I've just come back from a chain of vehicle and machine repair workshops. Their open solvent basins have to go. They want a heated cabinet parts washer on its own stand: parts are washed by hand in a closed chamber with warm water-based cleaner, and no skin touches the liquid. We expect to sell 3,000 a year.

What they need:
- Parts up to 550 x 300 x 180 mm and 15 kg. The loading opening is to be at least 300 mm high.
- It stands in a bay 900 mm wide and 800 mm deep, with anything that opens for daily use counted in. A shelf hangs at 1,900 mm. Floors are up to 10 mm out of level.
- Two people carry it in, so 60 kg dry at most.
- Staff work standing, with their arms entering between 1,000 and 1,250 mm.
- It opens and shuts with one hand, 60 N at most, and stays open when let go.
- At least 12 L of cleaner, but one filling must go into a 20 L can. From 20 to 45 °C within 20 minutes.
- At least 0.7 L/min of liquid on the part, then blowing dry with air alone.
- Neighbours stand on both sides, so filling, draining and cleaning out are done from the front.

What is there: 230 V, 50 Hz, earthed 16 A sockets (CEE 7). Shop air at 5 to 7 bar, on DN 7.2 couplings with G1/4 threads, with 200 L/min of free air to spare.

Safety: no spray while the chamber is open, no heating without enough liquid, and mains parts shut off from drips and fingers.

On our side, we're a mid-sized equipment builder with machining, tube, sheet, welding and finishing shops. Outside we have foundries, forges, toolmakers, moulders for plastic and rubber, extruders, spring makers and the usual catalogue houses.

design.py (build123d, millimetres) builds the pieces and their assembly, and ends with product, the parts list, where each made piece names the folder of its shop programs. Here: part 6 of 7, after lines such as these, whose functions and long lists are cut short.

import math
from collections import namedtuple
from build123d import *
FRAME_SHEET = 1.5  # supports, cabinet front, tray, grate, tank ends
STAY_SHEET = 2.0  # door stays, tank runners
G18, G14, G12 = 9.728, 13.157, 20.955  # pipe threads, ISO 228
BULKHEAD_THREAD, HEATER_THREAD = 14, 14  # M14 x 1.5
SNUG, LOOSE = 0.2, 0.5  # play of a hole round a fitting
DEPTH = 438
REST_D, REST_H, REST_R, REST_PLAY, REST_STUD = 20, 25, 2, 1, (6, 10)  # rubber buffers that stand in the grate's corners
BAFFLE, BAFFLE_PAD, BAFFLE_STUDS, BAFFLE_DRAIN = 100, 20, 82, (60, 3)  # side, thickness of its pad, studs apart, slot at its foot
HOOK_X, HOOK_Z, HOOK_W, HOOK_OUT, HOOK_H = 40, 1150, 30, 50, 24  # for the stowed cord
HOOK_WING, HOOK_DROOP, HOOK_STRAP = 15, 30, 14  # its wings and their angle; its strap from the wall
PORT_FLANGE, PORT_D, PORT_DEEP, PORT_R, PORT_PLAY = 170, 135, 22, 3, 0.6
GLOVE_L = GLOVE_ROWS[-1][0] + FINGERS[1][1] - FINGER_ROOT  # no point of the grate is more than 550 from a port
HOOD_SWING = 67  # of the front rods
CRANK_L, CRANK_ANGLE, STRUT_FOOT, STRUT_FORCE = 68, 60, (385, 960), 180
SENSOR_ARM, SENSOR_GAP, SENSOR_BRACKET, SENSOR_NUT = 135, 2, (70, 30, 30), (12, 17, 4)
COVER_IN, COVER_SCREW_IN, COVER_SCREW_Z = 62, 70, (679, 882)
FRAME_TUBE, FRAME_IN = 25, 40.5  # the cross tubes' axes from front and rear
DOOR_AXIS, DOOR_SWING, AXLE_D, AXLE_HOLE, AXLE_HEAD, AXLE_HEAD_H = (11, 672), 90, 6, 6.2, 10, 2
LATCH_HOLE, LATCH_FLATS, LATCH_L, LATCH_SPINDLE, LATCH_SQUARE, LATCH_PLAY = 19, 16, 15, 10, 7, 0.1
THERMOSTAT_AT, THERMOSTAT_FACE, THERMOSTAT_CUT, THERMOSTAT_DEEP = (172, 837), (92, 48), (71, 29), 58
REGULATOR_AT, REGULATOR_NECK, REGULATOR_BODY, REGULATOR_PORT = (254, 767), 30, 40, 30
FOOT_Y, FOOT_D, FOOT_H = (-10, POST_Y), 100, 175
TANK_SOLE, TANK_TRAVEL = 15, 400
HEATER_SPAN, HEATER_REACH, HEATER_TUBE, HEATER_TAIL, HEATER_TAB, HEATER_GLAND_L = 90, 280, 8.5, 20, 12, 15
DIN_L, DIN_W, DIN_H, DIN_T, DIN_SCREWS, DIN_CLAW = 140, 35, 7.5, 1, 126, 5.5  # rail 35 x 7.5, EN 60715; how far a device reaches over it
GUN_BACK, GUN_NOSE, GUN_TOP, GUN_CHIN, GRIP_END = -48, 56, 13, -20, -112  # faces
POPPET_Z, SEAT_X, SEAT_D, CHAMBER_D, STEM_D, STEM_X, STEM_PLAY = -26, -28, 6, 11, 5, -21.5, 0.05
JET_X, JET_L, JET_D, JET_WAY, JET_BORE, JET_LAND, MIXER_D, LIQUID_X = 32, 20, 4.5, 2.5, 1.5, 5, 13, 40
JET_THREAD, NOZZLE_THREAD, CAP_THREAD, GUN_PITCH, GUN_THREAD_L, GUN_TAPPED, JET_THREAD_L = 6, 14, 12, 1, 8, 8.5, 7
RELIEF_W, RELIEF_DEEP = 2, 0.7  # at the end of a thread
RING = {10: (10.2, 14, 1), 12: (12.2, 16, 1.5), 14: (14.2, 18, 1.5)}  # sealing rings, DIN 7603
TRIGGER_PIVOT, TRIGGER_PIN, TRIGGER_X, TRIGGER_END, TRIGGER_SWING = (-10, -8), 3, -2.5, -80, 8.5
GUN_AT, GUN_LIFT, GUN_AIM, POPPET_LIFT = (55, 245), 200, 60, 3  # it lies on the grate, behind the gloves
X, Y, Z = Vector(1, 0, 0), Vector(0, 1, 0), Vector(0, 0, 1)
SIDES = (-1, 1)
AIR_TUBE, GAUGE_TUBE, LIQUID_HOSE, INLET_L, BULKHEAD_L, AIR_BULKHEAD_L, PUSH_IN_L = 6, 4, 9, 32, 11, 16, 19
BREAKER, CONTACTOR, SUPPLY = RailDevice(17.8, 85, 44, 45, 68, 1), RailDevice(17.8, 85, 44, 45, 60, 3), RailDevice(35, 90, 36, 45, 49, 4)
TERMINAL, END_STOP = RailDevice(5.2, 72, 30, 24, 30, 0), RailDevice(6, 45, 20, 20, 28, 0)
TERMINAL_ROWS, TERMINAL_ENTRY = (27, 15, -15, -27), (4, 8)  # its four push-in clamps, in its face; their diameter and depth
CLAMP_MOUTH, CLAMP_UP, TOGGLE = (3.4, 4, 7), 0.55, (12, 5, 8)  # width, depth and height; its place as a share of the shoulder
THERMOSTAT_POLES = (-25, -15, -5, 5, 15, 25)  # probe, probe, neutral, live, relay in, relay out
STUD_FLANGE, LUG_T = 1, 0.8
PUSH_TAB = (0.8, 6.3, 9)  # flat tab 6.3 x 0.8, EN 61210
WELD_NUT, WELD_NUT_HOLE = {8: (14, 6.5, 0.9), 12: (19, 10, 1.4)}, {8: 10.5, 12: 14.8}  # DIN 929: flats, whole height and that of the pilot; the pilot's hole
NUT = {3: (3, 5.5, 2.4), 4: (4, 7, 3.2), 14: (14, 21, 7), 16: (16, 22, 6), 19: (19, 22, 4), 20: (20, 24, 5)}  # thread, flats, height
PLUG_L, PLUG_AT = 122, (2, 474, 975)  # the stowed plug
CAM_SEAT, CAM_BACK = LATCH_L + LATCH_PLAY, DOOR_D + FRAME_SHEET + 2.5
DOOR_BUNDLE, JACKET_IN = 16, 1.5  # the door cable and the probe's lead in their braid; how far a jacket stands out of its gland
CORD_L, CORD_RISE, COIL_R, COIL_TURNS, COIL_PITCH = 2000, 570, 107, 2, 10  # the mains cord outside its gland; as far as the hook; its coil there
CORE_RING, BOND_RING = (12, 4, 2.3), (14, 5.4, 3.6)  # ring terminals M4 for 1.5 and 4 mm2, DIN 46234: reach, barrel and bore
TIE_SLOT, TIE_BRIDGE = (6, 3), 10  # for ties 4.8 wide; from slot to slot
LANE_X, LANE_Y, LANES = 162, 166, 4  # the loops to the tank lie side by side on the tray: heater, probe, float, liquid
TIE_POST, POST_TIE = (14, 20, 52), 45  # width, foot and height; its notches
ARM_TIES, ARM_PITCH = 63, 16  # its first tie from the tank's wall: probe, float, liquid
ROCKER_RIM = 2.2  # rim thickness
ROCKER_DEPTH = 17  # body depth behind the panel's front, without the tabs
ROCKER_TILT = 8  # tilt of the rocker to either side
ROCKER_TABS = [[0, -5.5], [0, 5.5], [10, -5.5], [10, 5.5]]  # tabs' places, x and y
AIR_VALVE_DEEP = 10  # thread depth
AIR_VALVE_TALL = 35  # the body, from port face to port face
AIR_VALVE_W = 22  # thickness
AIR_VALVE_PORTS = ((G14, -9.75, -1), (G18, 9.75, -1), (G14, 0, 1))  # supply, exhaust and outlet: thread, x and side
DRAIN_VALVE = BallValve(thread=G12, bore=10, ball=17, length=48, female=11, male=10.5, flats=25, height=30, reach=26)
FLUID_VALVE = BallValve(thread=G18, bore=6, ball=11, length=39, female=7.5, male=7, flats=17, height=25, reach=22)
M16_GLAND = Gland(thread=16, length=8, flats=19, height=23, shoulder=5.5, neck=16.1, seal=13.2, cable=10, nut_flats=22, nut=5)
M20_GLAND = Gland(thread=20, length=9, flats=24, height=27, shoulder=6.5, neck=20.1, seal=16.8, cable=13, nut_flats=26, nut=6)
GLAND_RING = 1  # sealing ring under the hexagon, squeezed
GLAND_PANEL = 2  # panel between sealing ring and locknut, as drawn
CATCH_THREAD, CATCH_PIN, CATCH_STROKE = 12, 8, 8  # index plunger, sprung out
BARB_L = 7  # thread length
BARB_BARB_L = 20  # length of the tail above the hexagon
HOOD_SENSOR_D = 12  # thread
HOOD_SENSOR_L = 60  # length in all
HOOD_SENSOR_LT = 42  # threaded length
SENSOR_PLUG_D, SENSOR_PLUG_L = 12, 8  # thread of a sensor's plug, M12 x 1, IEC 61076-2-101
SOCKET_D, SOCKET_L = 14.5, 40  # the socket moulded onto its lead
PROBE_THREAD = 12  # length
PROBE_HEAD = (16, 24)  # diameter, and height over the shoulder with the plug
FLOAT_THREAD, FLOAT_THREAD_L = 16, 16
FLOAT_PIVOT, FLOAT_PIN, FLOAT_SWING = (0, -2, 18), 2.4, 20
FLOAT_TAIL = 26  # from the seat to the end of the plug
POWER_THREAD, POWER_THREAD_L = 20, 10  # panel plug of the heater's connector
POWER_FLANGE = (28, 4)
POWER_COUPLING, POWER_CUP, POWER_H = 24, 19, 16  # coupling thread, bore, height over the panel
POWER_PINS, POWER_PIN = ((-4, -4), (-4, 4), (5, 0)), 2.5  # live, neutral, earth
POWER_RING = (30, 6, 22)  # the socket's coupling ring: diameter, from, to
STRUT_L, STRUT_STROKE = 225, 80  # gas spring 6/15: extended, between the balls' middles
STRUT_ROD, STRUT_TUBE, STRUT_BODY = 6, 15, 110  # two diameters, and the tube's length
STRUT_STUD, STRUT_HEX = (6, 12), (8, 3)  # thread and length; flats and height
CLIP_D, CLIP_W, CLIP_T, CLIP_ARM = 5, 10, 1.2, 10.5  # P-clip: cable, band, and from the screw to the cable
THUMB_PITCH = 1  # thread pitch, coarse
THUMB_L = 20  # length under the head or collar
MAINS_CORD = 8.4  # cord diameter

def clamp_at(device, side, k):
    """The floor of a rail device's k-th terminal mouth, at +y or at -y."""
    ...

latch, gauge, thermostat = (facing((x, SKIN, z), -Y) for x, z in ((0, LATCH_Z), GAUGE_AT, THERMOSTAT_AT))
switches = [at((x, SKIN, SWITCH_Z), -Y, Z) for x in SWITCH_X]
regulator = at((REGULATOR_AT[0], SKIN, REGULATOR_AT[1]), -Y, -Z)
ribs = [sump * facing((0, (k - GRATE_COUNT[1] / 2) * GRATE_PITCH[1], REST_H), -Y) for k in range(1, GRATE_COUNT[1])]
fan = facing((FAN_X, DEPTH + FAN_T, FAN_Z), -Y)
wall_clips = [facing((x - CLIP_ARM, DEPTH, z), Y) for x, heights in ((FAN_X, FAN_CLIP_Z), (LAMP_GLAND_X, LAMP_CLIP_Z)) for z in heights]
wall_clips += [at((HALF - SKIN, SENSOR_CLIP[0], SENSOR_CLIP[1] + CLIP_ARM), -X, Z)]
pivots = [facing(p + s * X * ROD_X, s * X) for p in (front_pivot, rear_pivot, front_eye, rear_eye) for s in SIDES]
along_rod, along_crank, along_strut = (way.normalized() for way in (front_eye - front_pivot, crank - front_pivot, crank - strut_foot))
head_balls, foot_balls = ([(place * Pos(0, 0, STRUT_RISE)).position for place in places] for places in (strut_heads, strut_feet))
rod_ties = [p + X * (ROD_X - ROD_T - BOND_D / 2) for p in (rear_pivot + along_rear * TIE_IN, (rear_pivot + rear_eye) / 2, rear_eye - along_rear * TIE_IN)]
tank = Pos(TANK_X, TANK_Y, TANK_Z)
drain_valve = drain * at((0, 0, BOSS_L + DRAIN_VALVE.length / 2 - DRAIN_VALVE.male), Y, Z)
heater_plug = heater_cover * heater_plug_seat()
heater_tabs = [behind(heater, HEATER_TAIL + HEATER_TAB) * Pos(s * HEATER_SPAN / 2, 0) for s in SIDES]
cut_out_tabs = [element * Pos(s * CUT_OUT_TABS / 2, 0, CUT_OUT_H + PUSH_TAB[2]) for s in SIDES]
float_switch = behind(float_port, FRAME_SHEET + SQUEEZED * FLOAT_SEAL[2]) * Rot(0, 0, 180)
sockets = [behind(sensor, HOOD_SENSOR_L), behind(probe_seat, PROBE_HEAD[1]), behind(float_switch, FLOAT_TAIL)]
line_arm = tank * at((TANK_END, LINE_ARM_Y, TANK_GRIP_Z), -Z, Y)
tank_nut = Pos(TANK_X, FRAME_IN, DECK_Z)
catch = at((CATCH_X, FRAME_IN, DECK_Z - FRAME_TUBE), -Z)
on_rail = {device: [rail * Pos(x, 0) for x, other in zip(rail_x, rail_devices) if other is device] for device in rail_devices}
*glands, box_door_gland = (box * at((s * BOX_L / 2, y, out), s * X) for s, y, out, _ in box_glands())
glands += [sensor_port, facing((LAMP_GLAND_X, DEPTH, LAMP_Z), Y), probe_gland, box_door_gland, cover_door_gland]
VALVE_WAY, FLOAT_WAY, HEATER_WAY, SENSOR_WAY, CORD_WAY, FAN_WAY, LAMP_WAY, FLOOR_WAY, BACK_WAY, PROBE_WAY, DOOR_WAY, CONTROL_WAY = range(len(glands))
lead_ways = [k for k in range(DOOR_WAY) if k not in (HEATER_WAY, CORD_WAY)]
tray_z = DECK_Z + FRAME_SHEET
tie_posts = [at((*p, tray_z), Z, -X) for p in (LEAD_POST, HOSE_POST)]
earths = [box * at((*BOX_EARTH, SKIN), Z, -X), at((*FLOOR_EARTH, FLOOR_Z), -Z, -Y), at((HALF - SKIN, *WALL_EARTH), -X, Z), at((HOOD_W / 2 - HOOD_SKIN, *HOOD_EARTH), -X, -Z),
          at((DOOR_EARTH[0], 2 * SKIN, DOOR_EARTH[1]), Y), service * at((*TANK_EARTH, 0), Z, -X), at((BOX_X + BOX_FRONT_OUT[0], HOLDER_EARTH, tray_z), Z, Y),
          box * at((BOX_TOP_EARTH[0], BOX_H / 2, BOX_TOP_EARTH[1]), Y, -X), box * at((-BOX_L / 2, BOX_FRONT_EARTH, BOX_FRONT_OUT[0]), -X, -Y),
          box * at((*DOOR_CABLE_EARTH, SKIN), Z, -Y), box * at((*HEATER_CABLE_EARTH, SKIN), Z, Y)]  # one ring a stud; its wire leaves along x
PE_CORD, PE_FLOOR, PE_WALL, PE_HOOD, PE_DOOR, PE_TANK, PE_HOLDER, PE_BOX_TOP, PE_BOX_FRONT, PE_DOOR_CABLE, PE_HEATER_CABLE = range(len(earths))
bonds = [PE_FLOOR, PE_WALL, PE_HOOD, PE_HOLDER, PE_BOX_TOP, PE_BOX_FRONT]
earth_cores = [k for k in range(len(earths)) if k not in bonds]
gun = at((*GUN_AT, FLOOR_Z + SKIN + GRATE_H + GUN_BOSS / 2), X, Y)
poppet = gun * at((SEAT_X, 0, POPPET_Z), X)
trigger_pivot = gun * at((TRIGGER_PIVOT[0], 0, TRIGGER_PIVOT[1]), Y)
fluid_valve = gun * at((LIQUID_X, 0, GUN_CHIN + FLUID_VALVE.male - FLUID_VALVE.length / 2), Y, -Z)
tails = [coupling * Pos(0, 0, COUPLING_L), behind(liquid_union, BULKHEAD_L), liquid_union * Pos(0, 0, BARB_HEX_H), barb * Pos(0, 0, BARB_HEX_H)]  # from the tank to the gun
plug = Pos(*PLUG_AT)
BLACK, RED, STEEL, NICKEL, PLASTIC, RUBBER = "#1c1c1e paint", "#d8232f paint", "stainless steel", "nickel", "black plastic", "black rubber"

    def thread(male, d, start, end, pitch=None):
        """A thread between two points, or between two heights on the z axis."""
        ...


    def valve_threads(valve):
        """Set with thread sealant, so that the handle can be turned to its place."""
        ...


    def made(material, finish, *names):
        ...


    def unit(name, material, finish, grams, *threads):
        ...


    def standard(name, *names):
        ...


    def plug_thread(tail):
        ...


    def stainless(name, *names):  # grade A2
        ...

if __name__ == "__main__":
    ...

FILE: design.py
    # Units that are sold whole and drawn in several pieces
    LATCH_UNIT = "quarter-turn latch with knob, hole 19 x 16"
    GAUGE_UNIT = "panel pressure gauge 40, 0-10 bar, G1/8 back entry, front flange"
    THERMOSTAT_UNIT = "digital thermostat 230 V, relay 16 A, Pt100 input, cut-out 71 x 29"
    SWITCH_UNIT = "lit rocker switch 32 x 25, cut-out 30.2 x 22.2, 2-pole, 16 A, 230 V"
    REGULATOR_UNIT = "air pressure regulator G1/4, 0.5-8.5 bar, relieving, panel mounted"
    COUPLING_UNIT = "quick coupling DN 5, nipple G1/8 with socket for hose 6 mm"
    AIR_VALVE_UNIT = "pneumatic solenoid valve 3/2, G1/4, 1.5-10 bar, 24 V DC 3 W, closed at rest, plug with cable gland"
    LAMP_UNIT = "machine lamp LED tube 40 x 280, 8 W, 24 V, IP67"
    FAN_UNIT = "axial fan with brushless hub motor, 80 x 80 x 25, 24 V 2.4 W, 64 m3/h, potted, IP68"
    DRAIN_UNIT = "ball valve G1/2, bore 10, male to female, T handle, 15 bar"
    FLUID_UNIT = "ball valve G1/8, bore 6, male to female, T handle, 15 bar"
    FLOAT_UNIT = "side-mounted float switch M16, reed contact 24 V 0.5 A, plug M12, 110 C"
    BREAKER_UNIT = "miniature circuit breaker B13, 1-pole, 230 V"
    GLAND_UNIT = "strain-relief gland M16 x 1.5 with clamping seal, closed on a cable of 4.5 to 10 mm, nylon, IP68"
    DOOR_GLAND_UNIT = "strain-relief gland M20 x 1.5 with clamping seal, closed on a cable of 7 to 13 mm, nylon, IP68"
    STRUT_UNIT = f"gas spring {STRUT_ROD}/{STRUT_TUBE}, stroke {STRUT_STROKE}, length {STRUT_L}, {STRUT_FORCE} N, damped, ball sockets, stainless"
    CORD_UNIT = "European mains plug CEE 7/7, 16 A, 2 m cord 3 x 1.5 mm2"
    CATCH_UNIT = f"spring-loaded index plunger M{CATCH_THREAD}, pin {CATCH_PIN}, stroke {CATCH_STROKE}, with knob, stainless"

    pieces = {
        **made("mild steel S235", BLACK, "Leg bow", "Rear post", "Leg rail", "Brace", "Brace end", "Post sleeve", "Rail sleeve", "Leg bush", "Front tube", "Rear tube",
               "Side tube", "Spout", "Floor bearer", "Foot sleeve", "Door stay"),
        **made("steel DC01", BLACK, "Front support left", "Front support right", "Rear support left", "Rear support right", "Tank runner left", "Tank runner right", "Service tray",
               "Side cover", "Rear cover", "Door", "Cabinet floor", "Cabinet front", "Cabinet side left", "Cabinet side right", "Cabinet back",
               "Sump", "Cabinet lug", "Latch keeper", "Cord hook", "Fan cover", "Vent baffle", "Sensor bracket", "Pivot box left", "Pivot box right", "Electrics box", "Box lid",
               "Tie post", "Hose arm"),
        **made("steel DC01", RED, "Hood wall", "Hood top", "Port ring"),
        **made("stainless steel 304", BLACK, "Cabinet pin", "Stop pin", "Spring post"),
        **made("stainless steel 304", RED, "Hood post"),
        **made("stainless steel 304", STEEL, "Front rod", "Rear rod", "Torque tube", "Torque flange", "Hood plate", "Hood pin"),
        **made("stainless steel 304", STEEL, "Door axle", "Screen", "Grate", "Grate rib", "Tank shell", "Tank end",
               "Tank service end", "Tank lid", "Tank tab", "Tank pull", "Drain boss", "Probe boss", "Pickup boss", "Dip tube", "Drain pipe", "Pipe bracket",
               "Tank grip", "Line arm", "Tank wedge", "Level scale", "Poppet", "Poppet spring", "Trigger"),
        **made("ABS V0", PLASTIC, "Control cover"),
        **made("PA6-GF30 V0", PLASTIC, "Heater cover"),
        **made("foam", RUBBER, "Heater gasket", "Box gasket"),
        **made("aluminium 6061-T6", "aluminium", "Gun body"),
        **made("brass C360", "brass", "Air jet", "Nozzle", "Valve cap"),
        **standard("ISO4017 M12x50", "Leg bolt"), **standard("ISO7089 M12", "Leg washer"),
        **standard("ISO4017 M10x55", "Brace bolt"), **standard("ISO7089 M10", "Brace washer"),
        **standard("ISO4017 M8x16", "Lug bolt"), **standard("ISO7089 M8", "Lug washer"), **stainless("ISO7089 M8", "Pivot washer"),
        **standard("ISO7045 M4x6", "Cover screw", "Box screw"), **standard("ISO7045 M4x8", "Bracket screw", "Lid screw"),
        **stainless("ISO7045 M3x8", "Gauge screw"), **stainless("ISO7045 M4x8", "Cam screw"),
        **standard("ISO7045 M4x30", "Valve screw"), **stainless("ISO7045 M4x30", "Fan screw"), **stainless("ISO7045 M5x8", "Lamp screw"),
        **standard("CLINCH M4", "Cover nut", "Valve nut", "Box nut", "Bracket nut"), **stainless("CLINCH M4", "Fan nut"), **stainless("CLINCH M5", "Lamp nut"),
        **stainless("ISO4032 M3", "Gauge nut", "Cut-out nut"), **stainless("ISO4032 M4", "Stud nut", "Backing nut", "Earth nut", "Clip nut", "Control nut", "Baffle nut"),
        **standard("ISO4035 M12", "Lock nut"), **stainless("ISO4035 M14x1.5", "Heater nut", "Bulkhead nut"),
        **stainless("ISO4762 M5x10", "Stop screw"), **stainless("ISO7040 M5", "Stop nut", "Torque nut"), **standard("NYLON M6", "Axle washer"), **standard("NYLON M4", "Stud washer"),
        **stainless("ISO4762 M5x16", "Torque screw"), **stainless("ISO7040 M6", "Crank nut"), **stainless("ISO4017 M6x16", "Hood bolt"),
        "Hood washer": unit("thick washer DIN 7349 M6, A2", "stainless steel 304", STEEL, 4.6),
        **stainless("DIN6799 5", "Axle clip"), **stainless("DIN6799 7", "Pivot clip"),
        **stainless("ISO4026 M5x5", "Cross plug"), **stainless("ISO4026 M8x8", "Barrel plug"),
        "Seat O-ring": {"bought": "ORING 4.5x2", "material": "rubber NBR"}, "Stem O-ring": {"bought": "ORING 3.2x1", "material": "rubber NBR"},
        **{name: unit(f"flat sealing ring DIN 7603 {d} x {RING[d][1]} x {RING[d][2]}, polyamide", "pa6", "white plastic", 0.2)
           for name, d in (("Nozzle ring", NOZZLE_THREAD), ("Cap ring", CAP_THREAD), ("Barb ring", 10), ("Probe ring", 14), ("Bulkhead ring", 14))},
        "Trigger pin": unit("coiled spring pin ISO 8750 3 x 22, stainless", "stainless steel 304", STEEL, 0.8),
        **dict.fromkeys(("Cam washer", "Clip washer", "Control washer"), unit("large washer ISO 7093 M4, A2", "stainless steel 304", STEEL, 0.8)),
        "Cable clip": {**unit("nylon P-clip 5 mm, 10 wide, M4, black", "pa6", PLASTIC, 0.6), "flexible": True},
        "Hose end": unit("braided hose 6 x 9, the length over the barb", "rubber NBR", RUBBER, 0.9),
        "Hose clip": {**unit("single ear hose clip 8.3-10, band 6 x 0.6", "stainless steel 304", STEEL, 1), "flexible": True},
        "Strainer clip": {**unit("single ear hose clip 10.8-13.3, band 6 x 0.6", "stainless steel 304", STEEL, 1.3), "flexible": True},
        "Drain bush": unit("rubber pipe connector, spigot 14 in tube 19", "rubber NBR", RUBBER, 3),
        "Hood seal": unit("sponge rubber sealing strip, hollow bulb 9, wall 1, with drip lip, self-adhesive, 2.5 m, mitred", "rubber NBR", RUBBER, 70),
        "Ball stud": unit(STRUT_UNIT, "stainless steel 304", STEEL, 6, thread(True, STRUT_STUD[0], 0, -STRUT_STUD[1])),
        "Gas spring tube": unit(STRUT_UNIT, "stainless steel 304", STEEL, 62),
        "Gas spring rod": unit(STRUT_UNIT, "stainless steel 304", STEEL, 32),
        "Grate rest": unit("rubber buffer 20 x 25, one tapped hole M6, stainless plate", "rubber NBR", RUBBER, 14, thread(False, REST_STUD[0], STUD_FLANGE + SNUG, REST_STUD[1] + 1)),
        "Rest stud": unit("weld stud M6 x 10, ISO 13918 PT, stainless", "stainless steel 304", STEEL, 2.2, thread(True, REST_STUD[0], STUD_FLANGE, REST_STUD[1])),
        "Foot": unit("levelling foot M12 x 150, steel disc 100", "steel", "zinc steel", 310, thread(True, 12, 27, FOOT_H)),
        **{name: unit(f"hexagon weld nut DIN 929 M{d}", "mild steel S235", BLACK, grams, thread(False, d, -WELD_NUT[d][2], WELD_NUT[d][1] - WELD_NUT[d][2]))
           for name, d, grams in (("Foot nut", 12, 14), ("Lug nut", 8, 5))},
        "Tube plug": unit("tube end plug or cap, plug for tube 40 x 40 x 1-2.5", "polyethylene", PLASTIC, 9),
        "Rivet nut": unit("blind rivet nut M6, flat head, sheet 0.5-3, steel", "zinc steel", "zinc steel", 4.3, thread(False, 6, -7.5, -14)),
        "Thumb screw": unit("knurled thumb screw M6 x 20, with collar, head 24 x 15", "stainless steel 303", STEEL, 30, thread(True, 6, 0, -THUMB_L)),
        "Grommet": unit("rubber grommet, hole 14, cable 9, sheet 1", "rubber EPDM", RUBBER, 1),
        "Fan grommet": unit("rubber grommet, hole 8, cable 5, sheet 1", "rubber EPDM", RUBBER, 0.5),
        "Buffer": unit("rubber sleeve 9.7 x 16 x 14", "rubber NBR", RUBBER, 2),
        "Pivot bush": unit("flanged plain bush 8 x 10 x 5.5, flange 15, plastic", "acetal (POM)", "dark grey plastic", 0.4),
        "Window": unit("toughened glass 4 mm, cut to outline", "glass", "clear", 950),
        "Window rubber": unit("glazing rubber for sheet 0.8 and glass 4, joined to a ring", "rubber NBR", RUBBER, 180),
        "Glove left": unit(f"cabinet gauntlet, left, {GLOVE_L} long, cuff {PORT_D}, nitrile coated", "rubber NBR", "#d9822b rubber", 270),
        "Glove right": unit(f"cabinet gauntlet, right, {GLOVE_L} long, cuff {PORT_D}, nitrile coated", "rubber NBR", "#d9822b rubber", 270),
        "Glove band": {**unit("worm drive hose clip 120-140, band 9 x 0.7", "stainless steel 304", STEEL, 32), "flexible": True},
        "Latch housing": unit(LATCH_UNIT, "zinc", BLACK, 28, thread(True, LATCH_HOLE, 0, -LATCH_L)),
        "Latch knob": unit(LATCH_UNIT, "pa6 on a zinc spindle", PLASTIC, 32, thread(False, 4, -CAM_BACK, 10 - CAM_BACK)),
        "Latch nut": unit("latch nut M19 x 1", "steel", "zinc steel", 4, thread(False, LATCH_HOLE, 0, 4)),
        "Latch cam": unit("latch cam, square 7, reach 19", "steel", "zinc steel", 9),
        "Gauge case": unit(GAUGE_UNIT, "stainless steel", "chrome", 60, thread(True, G18, -30, -39)),
        "Gauge dial": unit(GAUGE_UNIT, "aluminium", "white paint", 2),
        "Gauge pointer": unit(GAUGE_UNIT, "aluminium", BLACK, 0.1),
        "Gauge glass": unit(GAUGE_UNIT, "acrylic", "clear", 1.6),
        "Gauge fitting": unit("push-in elbow G1/8 female, swivelling, 4 mm tube, 10 bar", "brass", NICKEL, 12, thread(False, G18, 0, 8)),
        "Thermostat case": unit(THERMOSTAT_UNIT, "ABS V0", PLASTIC, 110),
        "Thermostat display": unit(THERMOSTAT_UNIT, "PC", "#5a1418 plastic", 1),
        "Thermostat key": unit(THERMOSTAT_UNIT, "PC", "#d9622b plastic", 0.1),
        "Thermostat clip": unit("panel clip for cut-out 71 x 29", "ABS", PLASTIC, 6),
        "Switch housing": unit(SWITCH_UNIT, "pa6", PLASTIC, 12),
        "Rocker": unit(SWITCH_UNIT, "PC", "red plastic", 4),
        "Splash cap": unit("splash cap for rocker 32 x 25", "silicone", "clear", 1.5),
        "Regulator body": unit(REGULATOR_UNIT, "aluminium", "aluminium", 140, thread(True, REGULATOR_NECK, 0, 9),
                               *[thread(False, d, out * REGULATOR_BODY / 2 - Z * REGULATOR_PORT, out * (REGULATOR_BODY / 2 - 8) - Z * REGULATOR_PORT) for d,
                                 out in ((G14, -X), (G14, X), (G18, Y))]),
        "Regulator knob": unit(REGULATOR_UNIT, "acetal (POM)", PLASTIC, 15),
        "Regulator nut": unit("panel nut M30 x 1.5", "acetal (POM)", "#b8202a plastic", 4, thread(False, REGULATOR_NECK, 0, 8)),
        "Air elbow": unit("push-in elbow G1/4, 6 mm tube, 10 bar", "brass", NICKEL, 21, thread(True, G14, 0, -7)),
        "Gauge elbow": unit("push-in elbow G1/8, 4 mm tube, 10 bar", "brass", NICKEL, 12, thread(True, G18, 0, -7)),
        **dict.fromkeys(("Grip fitting", "Valve fitting"), unit("push-in pneumatic fitting G1/4, 6 mm tube, straight, 10 bar", "brass", NICKEL, 22, thread(True, G14, 0, -7))),
        "Air bulkhead": unit("push-in bulkhead union M14 x 1.5, 6 mm tube, 10 bar", "brass", NICKEL, 34, thread(True, BULKHEAD_THREAD, 0, -AIR_BULKHEAD_L)),
        "Liquid bulkhead": unit("bulkhead union M14 x 1.5, hose 6 mm", "brass", "brass", 30, thread(True, BULKHEAD_THREAD, 0, -BULKHEAD_L)),
        "Hose barb": unit("hose barb fitting G1/8, hose 6 mm, straight, brass", "brass", "brass", 13, thread(True, G18, 0, -BARB_L)),
        "Pickup nipple": unit(COUPLING_UNIT, "brass", NICKEL, 11, thread(True, G18, 0, -BARB_L)),
        "Pickup coupling": unit(COUPLING_UNIT, "brass", NICKEL, 38),
        "Air valve body": unit(AIR_VALVE_UNIT, "aluminium", "aluminium", 84,
                               *[thread(False, d, (x, s * AIR_VALVE_TALL / 2, AIR_VALVE_W / 2), (x, s * (AIR_VALVE_TALL / 2 - AIR_VALVE_DEEP), AIR_VALVE_W / 2))
                                 for d, x, s in AIR_VALVE_PORTS]),
        "Air valve ends": unit(AIR_VALVE_UNIT, "pa6", PLASTIC, 15),
        "Air valve coil": unit(AIR_VALVE_UNIT, "pa6 over copper", PLASTIC, 83),
        "Valve plug": unit(AIR_VALVE_UNIT, "brass in pa6", "grey plastic", 18),
        "Air inlet": unit("extension G1/4 male to female, 32 long", "brass", NICKEL, 62, thread(True, G14, 0, -9), thread(False, G14, INLET_L, INLET_L - 13)),
        "Coupling nipple": unit("quick coupling nipple DN 7.2, G1/4", "steel", NICKEL, 22, thread(True, G14, 0, -9)),
        "Silencer": unit("sintered silencer G1/8", "sintered bronze", "brass", 8, thread(True, G18, 0, -6)),
        "Lamp hoop": unit("snap clip for tube 40, two-hole foot", "acetal (POM)", PLASTIC, 15),
        "Lamp tube": unit(LAMP_UNIT, "glass", "clear", 336),
        "Lamp ends": unit(LAMP_UNIT, "aluminium", "aluminium", 120),
        "Fan frame": unit(FAN_UNIT, "pbt, glass-filled", PLASTIC, 43.5),
        "Fan rotor": unit(FAN_UNIT, "pbt, glass-filled, on a steel ring magnet", "dark grey plastic", 30),
        "Hood sensor": unit("inductive sensor M12, flush, 4 mm on all metals, PNP 24 V 200 mA, plug M12, IP67", "brass, nickel plated", NICKEL, 28,
                            thread(True, HOOD_SENSOR_D, 0, -HOOD_SENSOR_LT, 1), plug_thread(HOOD_SENSOR_L)),
        "Sensor socket": unit("cordset M12, straight socket, 3-pole, IP67", "brass in TPU", PLASTIC, 14, thread(False, SENSOR_PLUG_D, 0, 1 - SENSOR_PLUG_L, 1)),
        "Sensor nut": unit("thin nut M12 x 1, 17 across flats", "brass, nickel plated", NICKEL, 4.6, thread(False, 12, 0, SENSOR_NUT[2], 1)),
        "Drain valve": unit(DRAIN_UNIT, "brass", NICKEL, 95, *valve_threads(DRAIN_VALVE)),
        "Drain handle": unit(DRAIN_UNIT, "aluminium", "red paint", 8),
        "Fluid valve": unit(FLUID_UNIT, "brass", NICKEL, 45, *valve_threads(FLUID_VALVE)),
        "Fluid handle": unit(FLUID_UNIT, "aluminium", "red paint", 6),
        "Drain elbow": unit("short hose elbow G1/2, hose 13 mm, brass", "brass", "brass", 105, thread(True, G12, 0, -DRAIN_VALVE.female)),
        "Temperature probe": unit("screw-in temperature sensor Pt100, 6 x 100, G1/4, plug M12, 180 C", "stainless steel", STEEL, 60, thread(True, G14, 0, PROBE_THREAD),
                                  plug_thread(PROBE_HEAD[1])),
        "Float switch": unit(FLOAT_UNIT, "PP-GF30", "white plastic", 14, thread(True, FLOAT_THREAD, 0, -FLOAT_THREAD_L), plug_thread(FLOAT_TAIL)),
        "Float": unit(FLOAT_UNIT, "PP-GF30", "white plastic", 6),
        "Float seal": unit("flat seal 16 x 24 x 2", "rubber FKM", RUBBER, 0.9),
        "Float nut": unit("locknut M16 x 1.5, 22 across flats", "stainless steel 304", STEEL, 10, thread(False, FLOAT_THREAD, 0, NUT[FLOAT_THREAD][2])),
        "Heater plug": unit("circular panel plug 2-pole + PE, 16 A, 250 V, M20, with flange seal, IP67", "PA6-GF30 V0", PLASTIC, 16, thread(True, POWER_THREAD, 0, -POWER_THREAD_L),
                            thread(True, POWER_COUPLING, POWER_FLANGE[1], POWER_H)),
        "Plug nut": unit("locknut M20 x 1.5, 24 across flats", "brass, nickel plated", NICKEL, 7, thread(False, POWER_THREAD, 0, NUT[POWER_THREAD][2])),
        "Heater socket": unit("circular cable socket 2-pole + PE, 16 A, 250 V, angled, with cable gland, IP67", "PA6-GF30 V0", PLASTIC, 34,
                              thread(False, POWER_COUPLING, POWER_RING[1], POWER_H)),
        "Strainer": unit("push-on suction strainer for tube 8", "rubber NBR", RUBBER, 3),
        "Level gauge": unit("clear sight tube 10 x 8, FEP, cut to length", "FEP", "clear", 7),
        "Level elbow": unit("push-in elbow G1/4, 10 mm tube, swivelling, for water to 80 C", "brass", NICKEL, 36, thread(True, G14, 0, -7)),
        "Catch body": unit(CATCH_UNIT, "stainless steel 303", STEEL, 17, thread(True, CATCH_THREAD, 0, -FRAME_TUBE)),
        "Catch pin": unit(CATCH_UNIT, "stainless steel 303", STEEL, 19),
        "Heater": unit("immersion heater 230 V 2000 W, two glands M14 x 1.5", "stainless steel 316", STEEL, 380,
                       *[thread(True, HEATER_THREAD, (s * HEATER_SPAN / 2, 0, 0), (s * HEATER_SPAN / 2, 0, -HEATER_GLAND_L)) for s in SIDES]),
        "Heater seal": unit("flat seal 14 x 24 x 2.5", "rubber FKM", RUBBER, 0.9),
        "Thermal cut-out": unit("thermal cut-out 70 C, 16 A, 230 V, manual reset", "aluminium and ceramic", "aluminium", 6),
        "Cut-out stud": unit("weld stud M3 x 6, ISO 13918 PT, stainless", "stainless steel 304", STEEL, 0.4, thread(True, 3, STUD_FLANGE, 6)),
        "Cover stud": unit("weld stud M4 x 50, ISO 13918 PT, stainless", "stainless steel 304", STEEL, 4, thread(True, 4, STUD_FLANGE, 50)),
        "Baffle stud": unit("weld stud M4 x 25, ISO 13918 PT, stainless", "stainless steel 304", STEEL, 2.1, thread(True, 4, STUD_FLANGE, 25)),
        "Mist pad": unit(f"washable filter mat, open-pored polyether foam 20 ppi, {BAFFLE_PAD} thick, cut to size", "foam", RUBBER, 6),
        **dict.fromkeys(("Earth stud", "Clip stud", "Control stud"), unit("weld stud M4 x 10, ISO 13918 PT, stainless", "stainless steel 304", STEEL, 0.9, thread(True, 4, STUD_FLANGE, 10))),
        "Earth washer": unit("contact washer 5.6 x 10 x 1", "stainless steel 304", STEEL, 0.4),
        "Fan spacer": unit("spacer 4.3 x 7 x 17", "pa6", PLASTIC, 0.5),
        "Lid spacer": unit("spacer 4.3 x 8 x 2, A2", "stainless steel 304", STEEL, 0.6),
        "Earth terminal": unit("ring terminal M4, 1.5 mm2", "copper", "tin", 0.8),
        "Bond terminal": unit("ring terminal M4, 4 mm2", "copper", "tin", 1.3),
        "Mounting rail": unit("DIN rail 35 x 7.5, EN 60715, 140 long", "steel", "zinc steel", 48),
        "End stop": unit("end clamp for DIN rail 35", "pa6", "grey plastic", 7),
        "Terminal": unit("four-wire push-in terminal block 0.14-2.5 mm2, 24 A, 500 V, for rail 35", "brass in pa6", "grey plastic", 10),
        "Power supply": unit("DIN rail power supply 230 V to 24 V DC, 30 W", "PC V0", "dark grey plastic", 120),
        "Circuit breaker": unit(BREAKER_UNIT, "pa6", "light grey plastic", 110),
        "Breaker toggle": unit(BREAKER_UNIT, "pa6", PLASTIC, 0.5),
        "Contactor": unit("installation contactor 20 A, 230 V, 2 make contacts, coil 24 V DC 2 W, for rail 35", "pa6", "light grey plastic", 130),
        "Gland body": unit(GLAND_UNIT, "pa6", PLASTIC, 3.3, thread(True, M16_GLAND.thread, GLAND_RING, GLAND_RING - M16_GLAND.length)),
        **dict.fromkeys(("Gland seal", "Heater gland seal", "Cord gland seal"), unit(GLAND_UNIT, "rubber", RUBBER, 1)),
        "Gland dome": unit(GLAND_UNIT, "pa6", PLASTIC, 2.1),
        "Gland locknut": unit(GLAND_UNIT, "pa6", PLASTIC, 1.3, thread(False, M16_GLAND.thread, -GLAND_PANEL, -GLAND_PANEL - M16_GLAND.nut)),
        "Door gland body": unit(DOOR_GLAND_UNIT, "pa6", PLASTIC, 5.5, thread(True, M20_GLAND.thread, GLAND_RING, GLAND_RING - M20_GLAND.length)),
        "Door gland seal": unit(DOOR_GLAND_UNIT, "rubber", RUBBER, 2),
        "Door gland dome": unit(DOOR_GLAND_UNIT, "pa6", PLASTIC, 3.8),
        "Door gland locknut": unit(DOOR_GLAND_UNIT, "pa6", PLASTIC, 1.9, thread(False, M20_GLAND.thread, -GLAND_PANEL, -GLAND_PANEL - M20_GLAND.nut)),
        "Mains plug": unit(CORD_UNIT, "pvc", PLASTIC, 257),
        "Mains contacts": unit(CORD_UNIT, "brass, nickel plated", NICKEL, 7),
    }
    pieces["Catch bush"], pieces["Level boss"] = pieces["Leg bush"], pieces["Probe boss"]
    pieces["Gun body"]["threads"] = [thread(False, d, (x, 0, z), (x + way * GUN_TAPPED, 0, z), GUN_PITCH)
                                     for d, x, z, way in ((JET_THREAD, JET_X, 0, -1), (NOZZLE_THREAD, GUN_NOSE, 0, -1), (CAP_THREAD, GUN_BACK, POPPET_Z, 1))]
    for name, d, length in (("Air jet", JET_THREAD, JET_THREAD_L), ("Nozzle", NOZZLE_THREAD, GUN_THREAD_L), ("Valve cap", CAP_THREAD, GUN_THREAD_L)):
        pieces[name]["threads"] = [thread(True, d, -RELIEF_W, -length, GUN_PITCH)]

    # ------------------------------------------------------------ bodies, joins and joints
    def run(name, last, first=1):
        return [f"{name}-{k}" for k in range(first, last + 1)]

    def one(*names, k=1):
        return [f"{name}-{k}" for name in names]

    def onto(copies, host, kind):
        return [[copy, host, kind] for copy in copies]

    def paired(copies, hosts, kind):
        return [[copy, host, kind] for copy, host in zip(copies, hosts)]

    def hinge(name, on, moves, point, axis, limits=None, **more):
        return {"name": name, "type": "hinge", "on": on, "moves": moves, "at": list(point), "axis": list(axis), **({"range": limits} if limits else {}), **more}

    def slide(name, on, moves, point, axis, travel=None, **more):
        return {"name": name, "type": "slide", "on": on, "moves": moves, "at": list(point), "axis": list(axis), **({"range": [0, travel]} if travel else {}), **more}

    def gland_parts(k):
        """Body, seal, dome nut and locknut of a gland."""
        if k >= DOOR_WAY:
            return one("Door gland body", "Door gland seal", "Door gland dome", "Door gland locknut", k=k + 1 - DOOR_WAY)
        seal = {HEATER_WAY: "Heater gland seal-1", CORD_WAY: "Cord gland seal-1"}.get(k) or f"Gland seal-{lead_ways.index(k) + 1}"
        return [f"Gland body-{k + 1}", seal, *one("Gland dome", "Gland locknut", k=k + 1)]

    def earth_parts(k):
        """Stud, contact washer, ring terminal and nut of an earth point."""
        ring = f"Bond terminal-{bonds.index(k) + 1}" if k in bonds else f"Earth terminal-{earth_cores.index(k) + 1}"
        return [*one("Earth stud", "Earth washer", k=k + 1), ring, f"Earth nut-{k + 1}"]

    supports = one("Front support left", "Rear support left", "Front support right", "Rear support right")
    walls = one("Cabinet side left", "Cabinet side right")
    rods = run("Front rod", 2) + run("Rear rod", 2)
    bushes = run("Pivot bush", 8)
    pins = run("Cabinet pin", 4) + run("Hood pin", 4)
    bosses = one("Drain boss", "Probe boss", "Pickup boss")
    gauge_parts = one("Gauge case", "Gauge dial", "Gauge glass")
    thermostat_parts = one("Thermostat case", "Thermostat display") + run("Thermostat key", 4)
    pivot_boxes = one("Pivot box left", "Pivot box right")
    runners = one("Tank runner left", "Tank runner right")
    wall_posts = run("Cabinet pin", 4) + run("Stop pin", 2) + run("Spring post", 2)
    rod_bodies = ("front rods", "front rods", "left rear rod", "right rear rod")
    struts = ("left gas spring", "right gas spring")
    bodies = {
        "frame": ["Leg bow-1"],
        "front rods": [*rods[:2], *bushes[0::4], *bushes[1::4], "Torque tube-1", *run("Torque flange", 2), *run("Torque screw", 4), *run("Torque nut", 4),
                       *run("Ball stud", 2), *run("Crank nut", 2)],
        **{rod_bodies[k]: [rods[k], *bushes[k::4]] for k in (2, 3)},
        **{f"{strut} {part}": [f"Gas spring {part}-{k}"] for k, strut in enumerate(struts, 1) for part in ("tube", "rod")},
        "hood": [*one("Hood wall", "Hood top", "Hood seal", "Window rubber", "Window", "Glove left", "Glove right"), *run("Port ring", 2), *run("Glove band", 2), *run("Hood plate", 2),
                 *run("Hood pin", 4), *run("Hood post", 4), *run("Hood washer", 4), *run("Hood bolt", 4), *run("Pivot washer", 8, 5), *run("Pivot clip", 8, 5), *earth_parts(PE_HOOD)],
        "door": [*one("Door", "Latch housing", "Latch nut", "Gauge fitting", "Thermostat clip", "Regulator body", "Regulator nut", "Gauge elbow"), *gauge_parts, *thermostat_parts,
                 *run("Door stay", 2), *run("Stop screw", 2), *run("Stop nut", 2), *run("Gauge screw", 3), *run("Gauge nut", 3), *run("Switch housing", 2), *run("Splash cap", 2),
                 *run("Air elbow", 2), *earth_parts(PE_DOOR), "Control cover-1", *run("Control stud", 2), *run("Control washer", 2), *run("Control nut", 2),
                 *gland_parts(PROBE_WAY), *gland_parts(CONTROL_WAY)],
        "latch": one("Latch knob", "Latch cam", "Cam washer", "Cam screw"),
        "heat rocker": ["Rocker-1"],
        "power rocker": ["Rocker-2"],
        "regulator knob": ["Regulator knob-1"],
        "pointer": ["Gauge pointer-1"],
        "tank": [*one("Tank shell", "Tank end", "Tank service end", "Tank lid", "Tank tab", "Tank pull", "Drain valve", "Drain elbow", "Temperature probe", "Probe ring",
                      "Float switch", "Float seal", "Float nut", "Dip tube", "Strainer", "Strainer clip", "Pickup nipple", "Pickup coupling", "Barb ring", "Hose end", "Hose clip",
                      "Heater", "Thermal cut-out", "Heater cover", "Heater plug", "Plug nut", "Heater socket", "Heater gasket", "Tank wedge",
                      "Level gauge", "Level boss", "Level elbow", "Level scale"),
                 *bosses, *earth_parts(PE_TANK), *run("Sensor socket", 3, 2), "Line arm-1",
                 *[copy for name in ("Heater seal", "Heater nut", "Cut-out stud", "Cut-out nut", "Cover stud", "Stud nut", "Backing nut", "Stud washer",
                                     "Tank grip") for copy in run(name, 2)]],
        "float": ["Float-1"],
        "thumb screw": ["Thumb screw-1"],
        "catch pin": ["Catch pin-1"],
        "drain handle": ["Drain handle-1"],
        "gun": [*one("Gun body", "Air jet", "Nozzle", "Nozzle ring", "Poppet spring", "Valve cap", "Cap ring", "Trigger pin", "Cross plug", "Barrel plug", "Grip fitting", "Fluid valve"),
                "Hose barb-1", "Barb ring-2", *one("Hose end", "Hose clip", k=4)],
        "trigger": ["Trigger-1"],
        "poppet": one("Poppet", "Seat O-ring", "Stem O-ring"),
        "fluid handle": ["Fluid handle-1"],
        "fan rotor": ["Fan rotor-1"],
        "plug": one("Mains plug", "Mains contacts"),
    }
    joins = [
        *paired(run("Rear post", 2) + run("Leg rail", 2), run("Leg bow", 2) * 2, "weld"), *paired(run("Leg rail", 2), run("Rear post", 2), "weld"),
        *paired(run("Foot nut", 4), sorted(run("Leg bow", 2) * 2), "weld"), *paired(run("Tube plug", 2), run("Leg bow", 2), "press"), *onto(run("Brace end", 2), "Brace-1", "weld"),
        *[join for tube in one("Front tube", "Rear tube") for join in onto([*run("Side tube", 2), *runners, "Service tray-1"], tube, "weld")],
        *paired(supports, one("Front tube", "Rear tube") * 2, "weld"), *paired(run("Leg bush", 4), sorted(run("Side tube", 2) * 2), "weld"),
        *paired(run("Foot sleeve", 4), sorted(run("Leg bow", 2) * 2), "weld"), ["Catch bush-1", "Front tube-1", "weld"],
        *paired(run("Post sleeve", 2), run("Rear post", 2), "weld"), *paired(run("Rail sleeve", 4), sorted(run("Leg rail", 2) * 2), "weld"),
        *paired(run("Cover nut", 12), [support for support in supports + supports[1::2] for _ in COVER_SCREW_Z], "press"),
        *onto(["Earth stud-7", *run("Tie post", 2)], "Service tray-1", "weld"), ["Hose arm-1", "Floor bearer-2", "weld"],
        ["Rivet nut-1", "Front tube-1", "crimp"], *onto(run("Valve nut", 2) + run("Bracket nut", 2), "Service tray-1", "press"),
        *onto(run("Grommet", 3), "Rear cover-1", "snap"),
        *onto([*run("Door stay", 2), *run("Control stud", 2), "Earth stud-5"], "Door-1", "weld"), *onto(one("Gauge dial", "Gauge glass"), "Gauge case-1", "press"),
        *onto(run("Switch housing", 2), "Door-1", "snap"), *paired(run("Splash cap", 2), run("Switch housing", 2), "press"), ["Thermostat clip-1", "Thermostat case-1", "clamp"],
        *onto([*walls, *one("Cabinet front", "Cabinet back", "Sump", "Latch keeper"), *run("Cabinet lug", 4), *run("Floor bearer", 2), "Earth stud-2"], "Cabinet floor-1", "weld"),
        *paired(sorted(run("Floor bearer", 2) * 2), run("Cabinet lug", 4), "weld"),
        *onto(walls, "Cabinet front-1", "weld"), *onto([*walls, "Cord hook-1", *run("Clip stud", 4), *run("Baffle stud", 2)], "Cabinet back-1", "weld"),
        ["Spout-1", "Sump-1", "weld"],
        *paired(run("Lug nut", 8), [f"Cabinet lug-{k}" for k in (1, 2, 3, 4, 2, 4, 1, 3)], "weld"),
        *paired(pivot_boxes + wall_posts, walls * 5, "weld"), *paired(wall_posts, pivot_boxes * 4, "weld"),
        *onto(["Sensor bracket-1", "Earth stud-3", "Clip stud-5"], walls[1], "weld"), *paired(run("Buffer", 2), run("Stop pin", 2), "snap"),
        *onto(run("Lamp nut", 4) + run("Fan nut", 4), "Cabinet back-1", "press"), ["Fan grommet-1", "Fan cover-1", "snap"],
        *paired(["Hood seal-1"] * 2, one("Hood wall", "Hood top"), "glue"),
        *onto(run("Rest stud", 4), "Cabinet floor-1", "weld"), *onto(run("Grate rib", len(ribs)), "Grate-1", "weld"), *paired(["Grate-1"] * 4, run("Grate rest", 4), "rests"),
        ["Lamp ends-1", "Lamp tube-1", "glue"], *onto(run("Lamp hoop", 2), "Lamp tube-1", "snap"), ["Screen-1", "Sump-1", "rests"],
        *paired(bushes, rods * 2, "press"), *paired(run("Pivot clip", 8), pins, "snap"),
        *onto(run("Torque flange", 2), "Torque tube-1", "weld"),
        *onto(["Hood top-1", *run("Port ring", 2), *run("Hood post", 4), "Earth stud-4"], "Hood wall-1", "weld"), *paired(run("Hood pin", 4), run("Hood plate", 2) * 2, "weld"),
        ["Window rubber-1", "Hood top-1", "snap"], ["Window-1", "Window rubber-1", "snap"],
        *paired(run("Glove band", 2), one("Glove left", "Glove right"), "clamp"), *paired(one("Glove left", "Glove right"), run("Port ring", 2), "press"),
        *onto(one("Tank end", "Tank service end", "Tank tab", "Tank pull", "Tank wedge", "Level boss", "Level scale"), "Tank shell-1", "weld"),
        *paired(run("Tank grip", 2), one("Tank end", "Tank service end"), "weld"), ["Tank lid-1", "Tank shell-1", "rests"],
        *onto([*bosses, *run("Cut-out stud", 2), *run("Cover stud", 2), "Earth stud-6", "Line arm-1"], "Tank service end-1", "weld"),
        ["Level gauge-1", "Level elbow-1", "press"],  # pushed into the elbow's O-ring and collet
        ["Dip tube-1", "Pickup boss-1", "weld"], ["Strainer-1", "Dip tube-1", "press"], ["Drain pipe-1", "Pipe bracket-1", "weld"], ["Drain bush-1", "Drain pipe-1", "glue"],
        ["Strainer clip-1", "Strainer-1", "crimp"],
        *onto(run("Box nut", 8), "Electrics box-1", "press"), *onto(["Earth stud-1", *run("Earth stud", 11, 8)], "Electrics box-1", "weld"),
        *onto([*run("End stop", 4), *run("Terminal", 6), *one("Contactor", "Power supply", "Circuit breaker")], "Mounting rail-1", "snap"),
        *paired(run("Hose end", 4), one("Pickup coupling", "Liquid bulkhead", "Liquid bulkhead", "Hose barb"), "press"), *paired(run("Hose clip", 4), run("Hose end", 4), "crimp"),
        ["Trigger pin-1", "Gun body-1", "press"], *onto(one("Cross plug", "Barrel plug"), "Gun body-1", "glue"),  # anaerobic sealant locks and seals the plugs
    ]
    THUMB_OUT = 360 * THUMB_L / THUMB_PITCH
    joints = [
        hinge("hood", "frame", "front rods", pivots[1].position, -X, [0, HOOD_SWING]),
        hinge("hood tilt", "front rods", "hood", pivots[5].position, X),
        *[hinge(rod_bodies[k], "frame", rod_bodies[k], pivots[k].position, -X) for k in (2, 3)],
        *[hinge(f"{strut} swing", "front rods", f"{strut} tube", ball, X) for strut, ball in zip(struts, head_balls)],
        *[slide(strut, f"{strut} tube", f"{strut} rod", ball, -along_strut) for strut, ball in zip(struts, foot_balls)],
        hinge("door", "frame", "door", (0, *DOOR_AXIS), X, [0, DOOR_SWING], after={"latch": 90}, holds_by="hand"),
        hinge("latch", "door", "latch", latch.position, Y, [0, 90]),
        *[hinge(name, "door", f"{name} rocker", place.position - Y * ROCKER_RIM / 2, -X, [0, 2 * ROCKER_TILT]) for name, place in zip(("heat", "power"), switches)],
        hinge("pressure", "door", "regulator knob", regulator.position, Y, [0, 5 * 360]),
        hinge("gauge", "door", "pointer", gauge.position, Y, [0, 270], holds_by="load"),
        {**hinge("thumb screw", "frame", "thumb screw", tank_nut.position, Z, [0, THUMB_OUT]), "type": "screw", "pitch": THUMB_PITCH, "comes_out": True},
        slide("tank catch", "frame", "catch pin", catch.position, -Z, CATCH_STROKE),
        slide("tank", "frame", "tank", tank.position, -Y, TANK_TRAVEL, comes_out=True,  # the catch is pulled only to take it past its stop
              after={"latch": 90, "door": DOOR_SWING, "thumb screw": THUMB_OUT, "tank catch": CATCH_STROKE}),
        hinge("drain", "tank", "drain handle", drain_valve.position, Z, [0, 90]),
        hinge("float", "tank", "float", (float_switch * Pos(*FLOAT_PIVOT)).position, -Y, [0, FLOAT_SWING], holds_by="load"),
        {"name": "gun", "type": "turn-slide", "on": "frame", "moves": "gun", "at": list(gun.position), "axis": list(Z), "about": list(-X),
         "range": {"slide": [0, GUN_LIFT], "turn": [0, GUN_AIM]}, "after": {"gun.slide": GUN_LIFT}, "loose": True},
        hinge("trigger", "gun", "trigger", trigger_pivot.position, Z, [0, TRIGGER_SWING], holds_by="hand"),
        slide("poppet", "gun", "poppet", poppet.position, -Y, POPPET_LIFT),
        hinge("fluid valve", "gun", "fluid handle", fluid_valve.position, -Z, [0, 90]),
        hinge("fan", "frame", "fan rotor", fan.position, -Y),
        {"name": "plug", "type": "ball", "on": "frame", "moves": "plug", "at": list(plug.position + Z * PLUG_L), "axis": list(Z), "slack": True},
    ]

    # ------------------------------------------------------------ wires and hoses
    def xyz(point):
        return [round(v, 3) + 0.0 for v in point]

    def spot(place, point=(0, 0, 0)):
        return xyz((place * Pos(point)).position)

    def heading(place, way=Z):
        return xyz((place * Pos(way)).position - place.position)

    def end(copy, by, place, point=(0, 0, 0), out=Z, **more):
        """The end of a line, at a point in a place's own coordinates."""
        return {"on": copy, "by": by, "at": spot(place, point), "out": heading(place, out), **more}

    def row(copy, by, place, pins, out=Z, **more):
        """Single ends side by side, each at its point."""
        middle = sum(map(Vector, pins.values()), Vector()) / len(pins)
        return end(copy, by, place, middle, out, pins={name: spot(place, point) for name, point in pins.items()}, **more)

    def clamps(copy, device, side, poles, **more):
        """Ferrules in the screw clamps at the top or the bottom of a rail device."""
        mouths = {name: Vector(clamp_at(device, side, k)) + side * Y * CLAMP_MOUTH[1] for name, k in poles.items()}
        return row(copy, "ferrule", on_rail[device][0], mouths, side * Y, **more)

    def entry(block, k, **more):
        """A ferrule in the k-th clamp of a terminal block, counted from the top."""
        return end(f"Terminal-{block + 1}", "ferrule", on_rail[TERMINAL][block], (0, TERMINAL_ROWS[k], TERMINAL.depth + DIN_CLAW), **more)

    def before(block, k, d):
        """Where a wire turns, d in front of that clamp."""
        return xyz(Vector(entry(block, k)["at"]) + X * d)

    def beyond(copy, device, side, k, d):
        return xyz(Vector(clamps(copy, device, side, {"1": k})["at"]) + Z * side * d)

    def poles(**which):
        return row("Thermostat case-1", "ferrule", thermostat, {name: (THERMOSTAT_POLES[k], 0, -THERMOSTAT_DEEP) for name, k in which.items()}, -Z)

    def tabs(switch, **which):
        return row(f"Switch housing-{switch + 1}", "spade 6.3", switches[switch], {name: (*ROCKER_TABS[k], -ROCKER_DEPTH - PUSH_TAB[2]) for name, k in which.items()}, -Z)

    def eye(k):
        """The ring goes onto its stud with its wire crimped in."""
        (stud, _, ring, _), (reach, barrel, _) = earth_parts(k), BOND_RING if k in bonds else CORE_RING
        return end(stud, "ring M4", earths[k], (reach, 0, STUD_FLANGE + barrel / 2), X, row=heading(earths[k]), drawn=ring, after=ring)

    def cordset(k, copy, **more):
        return end(copy, "M12 4", sockets[k], (0, 0, SOCKET_L - SENSOR_PLUG_L), drawn=f"Sensor socket-{k + 1}", **more)

    def elbow(copy, place, sizes):
        return end(copy, "fitting", place, (sizes[-1], 0, sizes[-2]), X)

    def barbed(k, **more):
        return end(f"Hose end-{k + 1}", "fitting", tails[k], (0, 0, BARB_BARB_L), **more)

    def gland_size(k):
        return M20_GLAND if k >= DOOR_WAY else M16_GLAND

    def gland(k, **more):
        return {"by": gland_parts(k)[1], "at": spot(glands[k], (0, 0, gland_size(k).height / 2)), "along": heading(glands[k]), **more}

    def jacket(k):
        """From the middle of a gland to where the jacket ends, just inside it."""
        return gland_size(k).height / 2 + gland_size(k).length + JACKET_IN

    def stripped(k, body="frame"):
        return {"by": "strip", "body": body, "at": spot(glands[k], (0, 0, gland_size(k).height / 2 - jacket(k))), "along": heading(glands[k], -Z)}

    def clip(k, **more):
        return {"by": f"Cable clip-{k + 1}", "at": spot(wall_clips[k], (-CLIP_ARM, 0, STUD_FLANGE + CLIP_T + CLIP_D / 2)), "along": heading(wall_clips[k], Y), **more}

    def tie(copy, point, way, **more):
        return {"tie": copy, "at": xyz(point), "along": xyz(way), **more}

    def lane(k, d, **more):
        return tie("Service tray-1", (LANE_X + k * TIE_BRIDGE, LANE_Y, tray_z + d / 2), Y, **more)

    def under_arm(k, d, **more):
        return tie("Line arm-1", spot(line_arm, (0, ARM_TIES + k * ARM_PITCH, STAY_SHEET + d / 2)), Y, **more)

    def up_post(k, y):
        return tie(f"Tie post-{k + 1}", spot(tie_posts[k], (0, y, POST_TIE)), Z)

    def fork(point, way):
        return {"at": xyz(point), "along": xyz(way)}

    def dressed(*via, **more):
        return {"via": list(via), "dressed": True, **more}

    def cable(kind, d, start, finish, *cores):
        return {"kind": kind, "d": d, "from": start, "to": finish, "cores": [list(core) for core in cores]}

    def hose(name, after, kind, d, start, finish, *via, **holds):
        return {"name": name, "after": after, "ends": {"in": start, "out": finish}, "holds": holds, "runs": [["in", *via, "out"]],
                "cables": [{"kind": kind, "d": d, "from": "in", "to": "out"}]}

    SIGNAL, CONTROL_0V, CONTROL_24V, NEUTRAL, LOAD_0V, LOAD_24V = range(len(on_rail[TERMINAL]))  # terminal blocks, from the front
    F1, K1, G1 = ("Circuit breaker-1", BREAKER), ("Contactor-1", CONTACTOR), ("Power supply-1", SUPPLY)
    UNDER, OVER = SIDES
    HEAT, POWER = range(2)
    MAINS_A, HEATER_A, SUPPLY_A, THERMOSTAT_A = 8.9, 8.7, 0.2, 0.02
    LAMP_A, FAN_A, VALVE_A, COIL_A, SENSOR_A, PROBE_A = 0.33, 0.1, 0.13, 0.08, 0.01, 0.001
    AIR_LINE, LIQUID_LINE = ("PU hose 6x4", AIR_TUBE), ("braided NBR hose 9x6", LIQUID_HOSE)
    HUNG = {"after": "Sensor socket-2"}  # once door and tank are in the holder
    tie_step = math.ceil((rod_ties[1] - rod_ties[0]).length)
    strap = Vector(HOOK_X, DEPTH + HOOK_STRAP, HOOK_Z + FRAME_SHEET + MAINS_CORD / 2)
    cord_coil = [xyz(strap + (Z * COIL_R).rotate(Axis.Y, turn) - Z * COIL_R + Y * COIL_PITCH * (COIL_TURNS - turn / 360)) for turn in range(0, 360 * COIL_TURNS, 30)]

    # Mains, 230 V 50 Hz, 8.9 A from an earthed 16 A socket, all in 1.5 mm2: cord, breaker B13, door cable, two-pole power switch.
    #   Heater 2000 W: power switch, two-pole heat switch, thermostat relay, contactor, heater cable, connector, thermal cut-out.
    #   Temperature probe: its own screened lead to the thermostat's input.
    #   Earth: cord to its stud in the box; door and tank in their cables; holder, cabinet and hood by wires of 4 mm2. All studs are masked from the coat.
    # Control, 24 V DC, 0.65 A of the 1.25 A to which the rail supply behind the power switch limits itself:
    #   lamp 8 W and fan motor 2.4 W, each by its own lead up the back wall;
    #   hood sensor (interlock), whose output drives the air valve's 3 W coil;
    #   float switch in series with the contactor's 2 W coil, so that the heater is dead while the tank is low or unplugged.
    # Liquid, 0.8 L/min by the gun's suction: strainer, dip tube, quick coupling, floor bulkhead, fluid valve, nozzle.
    # The tank's four lines and the door cable roll in upright loops between tank and box, and follow both through their whole travel.
    harnesses = [
        {"name": "Control feed", "after": "End stop-4",
         "ends": {"G1": clamps(*G1, OVER, {"0V": 0, "24V": 1}), "X2": entry(CONTROL_0V, 0), "X3": entry(CONTROL_24V, 0)},
         "holds": {"fork": fork((278, 259, 832), Z)},
         "runs": [dressed("G1", 0, beyond(*G1, OVER, 0.5, 20), (278, 280, 848), (278, 259, 848), "fork"),
                  dressed("fork", 0, before(CONTROL_0V, 0, 24), "X2"), dressed("fork", 0, before(CONTROL_24V, 0, 24), "X3")],
         "wires": [["0V", "G1.0V", "X2.1", "0.5 mm2 white", 0.22], ["+24V", "G1.24V", "X3.1", "0.5 mm2 red", 0.22]]},
        {"name": "Load feed", "after": "End stop-4",
         "ends": {"G1": clamps(*G1, OVER, {"0V": 2, "24V": 3}), "X5": entry(LOAD_0V, 0), "X6": entry(LOAD_24V, 0)},
         "holds": {"fork": fork((278, 357, 832), Z)},
         "runs": [dressed("G1", 0, beyond(*G1, OVER, 2.5, 20), (278, 328, 848), (278, 357, 848), "fork"),
                  dressed("fork", 0, before(LOAD_0V, 0, 24), "X5"), dressed("fork", 0, before(LOAD_24V, 0, 24), "X6")],
         "wires": [["0V", "G1.0V", "X5.1", "0.5 mm2 white", 0.43], ["+24V", "G1.24V", "X6.1", "0.5 mm2 red", 0.43]]},
        {"name": "Coil return", "after": "End stop-4",
         "ends": {"K1": clamps(*K1, UNDER, {"A2": 0}), "X2": entry(CONTROL_0V, 3)},
         "runs": [dressed("K1", 0, beyond(*K1, UNDER, 0, 12), (266, 256, 731), before(CONTROL_0V, 3, 13), "X2")],
         "wires": [["0V", "K1.A2", "X2.1", "0.5 mm2 white", COIL_A]]},
        {"name": "Holder earth", "after": "Box screw-1",
         "ends": {"box": eye(PE_BOX_FRONT), "holder": eye(PE_HOLDER)}, "runs": [["box", 30.5, "holder"]],
         "wires": [["PE", "box.1", "holder.1", "4 mm2 flex green-yellow"]]},

        {"name": "Heater wires", "after": "Heater gasket-1",
         "ends": {**{name: end("Heater plug-1", "screw", heater_plug, (*p, -POWER_THREAD_L), -Z) for name, p in zip(("L", "N", "PE"), POWER_PINS)},
                  **{f"cut-out {k}": end("Thermal cut-out-1", "flag 6.3", Pos(place.position)) for k, place in enumerate(cut_out_tabs, 1)},
                  **{f"element {k}": end("Heater-1", "flag 6.3", Pos(place.position)) for k, place in enumerate(heater_tabs, 1)}, "tank": eye(PE_TANK)},
         "runs": [["L", 90, (78, 272, 762), (80, 255, 755), (68, 248, 760), (66, 262, 764), "cut-out 1"], ["cut-out 2", 57, (72, 305, 764), "element 2"],
                  ["N", 105, (60, 265, 767), (57, 235, 770), (66, 220, 770), (76, 230, 764), "element 1"],
                  ["PE", 115, (74, 296, 768), (80, 320, 776), (68, 332, 776), (62, 312, 775), (56, 303, 772), "tank"]],
         "wires": [["HEATER L", "L.1", "cut-out 1.1", "1.5 mm2 silicone brown", HEATER_A], ["ELEMENT L", "cut-out 2.1", "element 2.1", "1.5 mm2 silicone brown", HEATER_A],
                   ["HEATER N", "N.1", "element 1.1", "1.5 mm2 silicone blue", HEATER_A], ["PE", "PE.1", "tank.1", "1.5 mm2 silicone green-yellow"]]},

        # The door's end is made on the bench, with the control cover pushed back along both cables. Where two wires share a tab, the receptacle is a piggyback one.
        # The probe's lead shares the loop to the door, and has a loop of its own to the tank; its screen is earthed at the probe alone, through the plug's nut.
        {"name": "Door harness", "after": "Splash cap-1",
         "ends": {"box": stripped(DOOR_WAY), "door": stripped(CONTROL_WAY, "door"), "box earth": eye(PE_DOOR_CABLE), "door earth": eye(PE_DOOR),
                  "F1": clamps(*F1, UNDER, {"2": 0}, **HUNG), "X4": entry(NEUTRAL, 3, **HUNG), "G1": clamps(*G1, UNDER, {"N": 2, "L": 3}, **HUNG),
                  "K1": clamps(*K1, UNDER, {"2": 1, "4": 2}, **HUNG),
                  "power in": tabs(POWER, L=2, N=3), "power out": tabs(POWER, L=0, N=1), "heat in": tabs(HEAT, L=1, N=0), "heat out": tabs(HEAT, L=3, N=2),
                  "thermostat": poles(N=2, L=3, COM=4), "relay": poles(NO=5),
                  "probe": cordset(1, "Temperature probe-1", keyed="red marker rings on plug and probe", **HUNG), "pair": stripped(PROBE_WAY, "door"), "input": poles(S1=0, S2=1)},
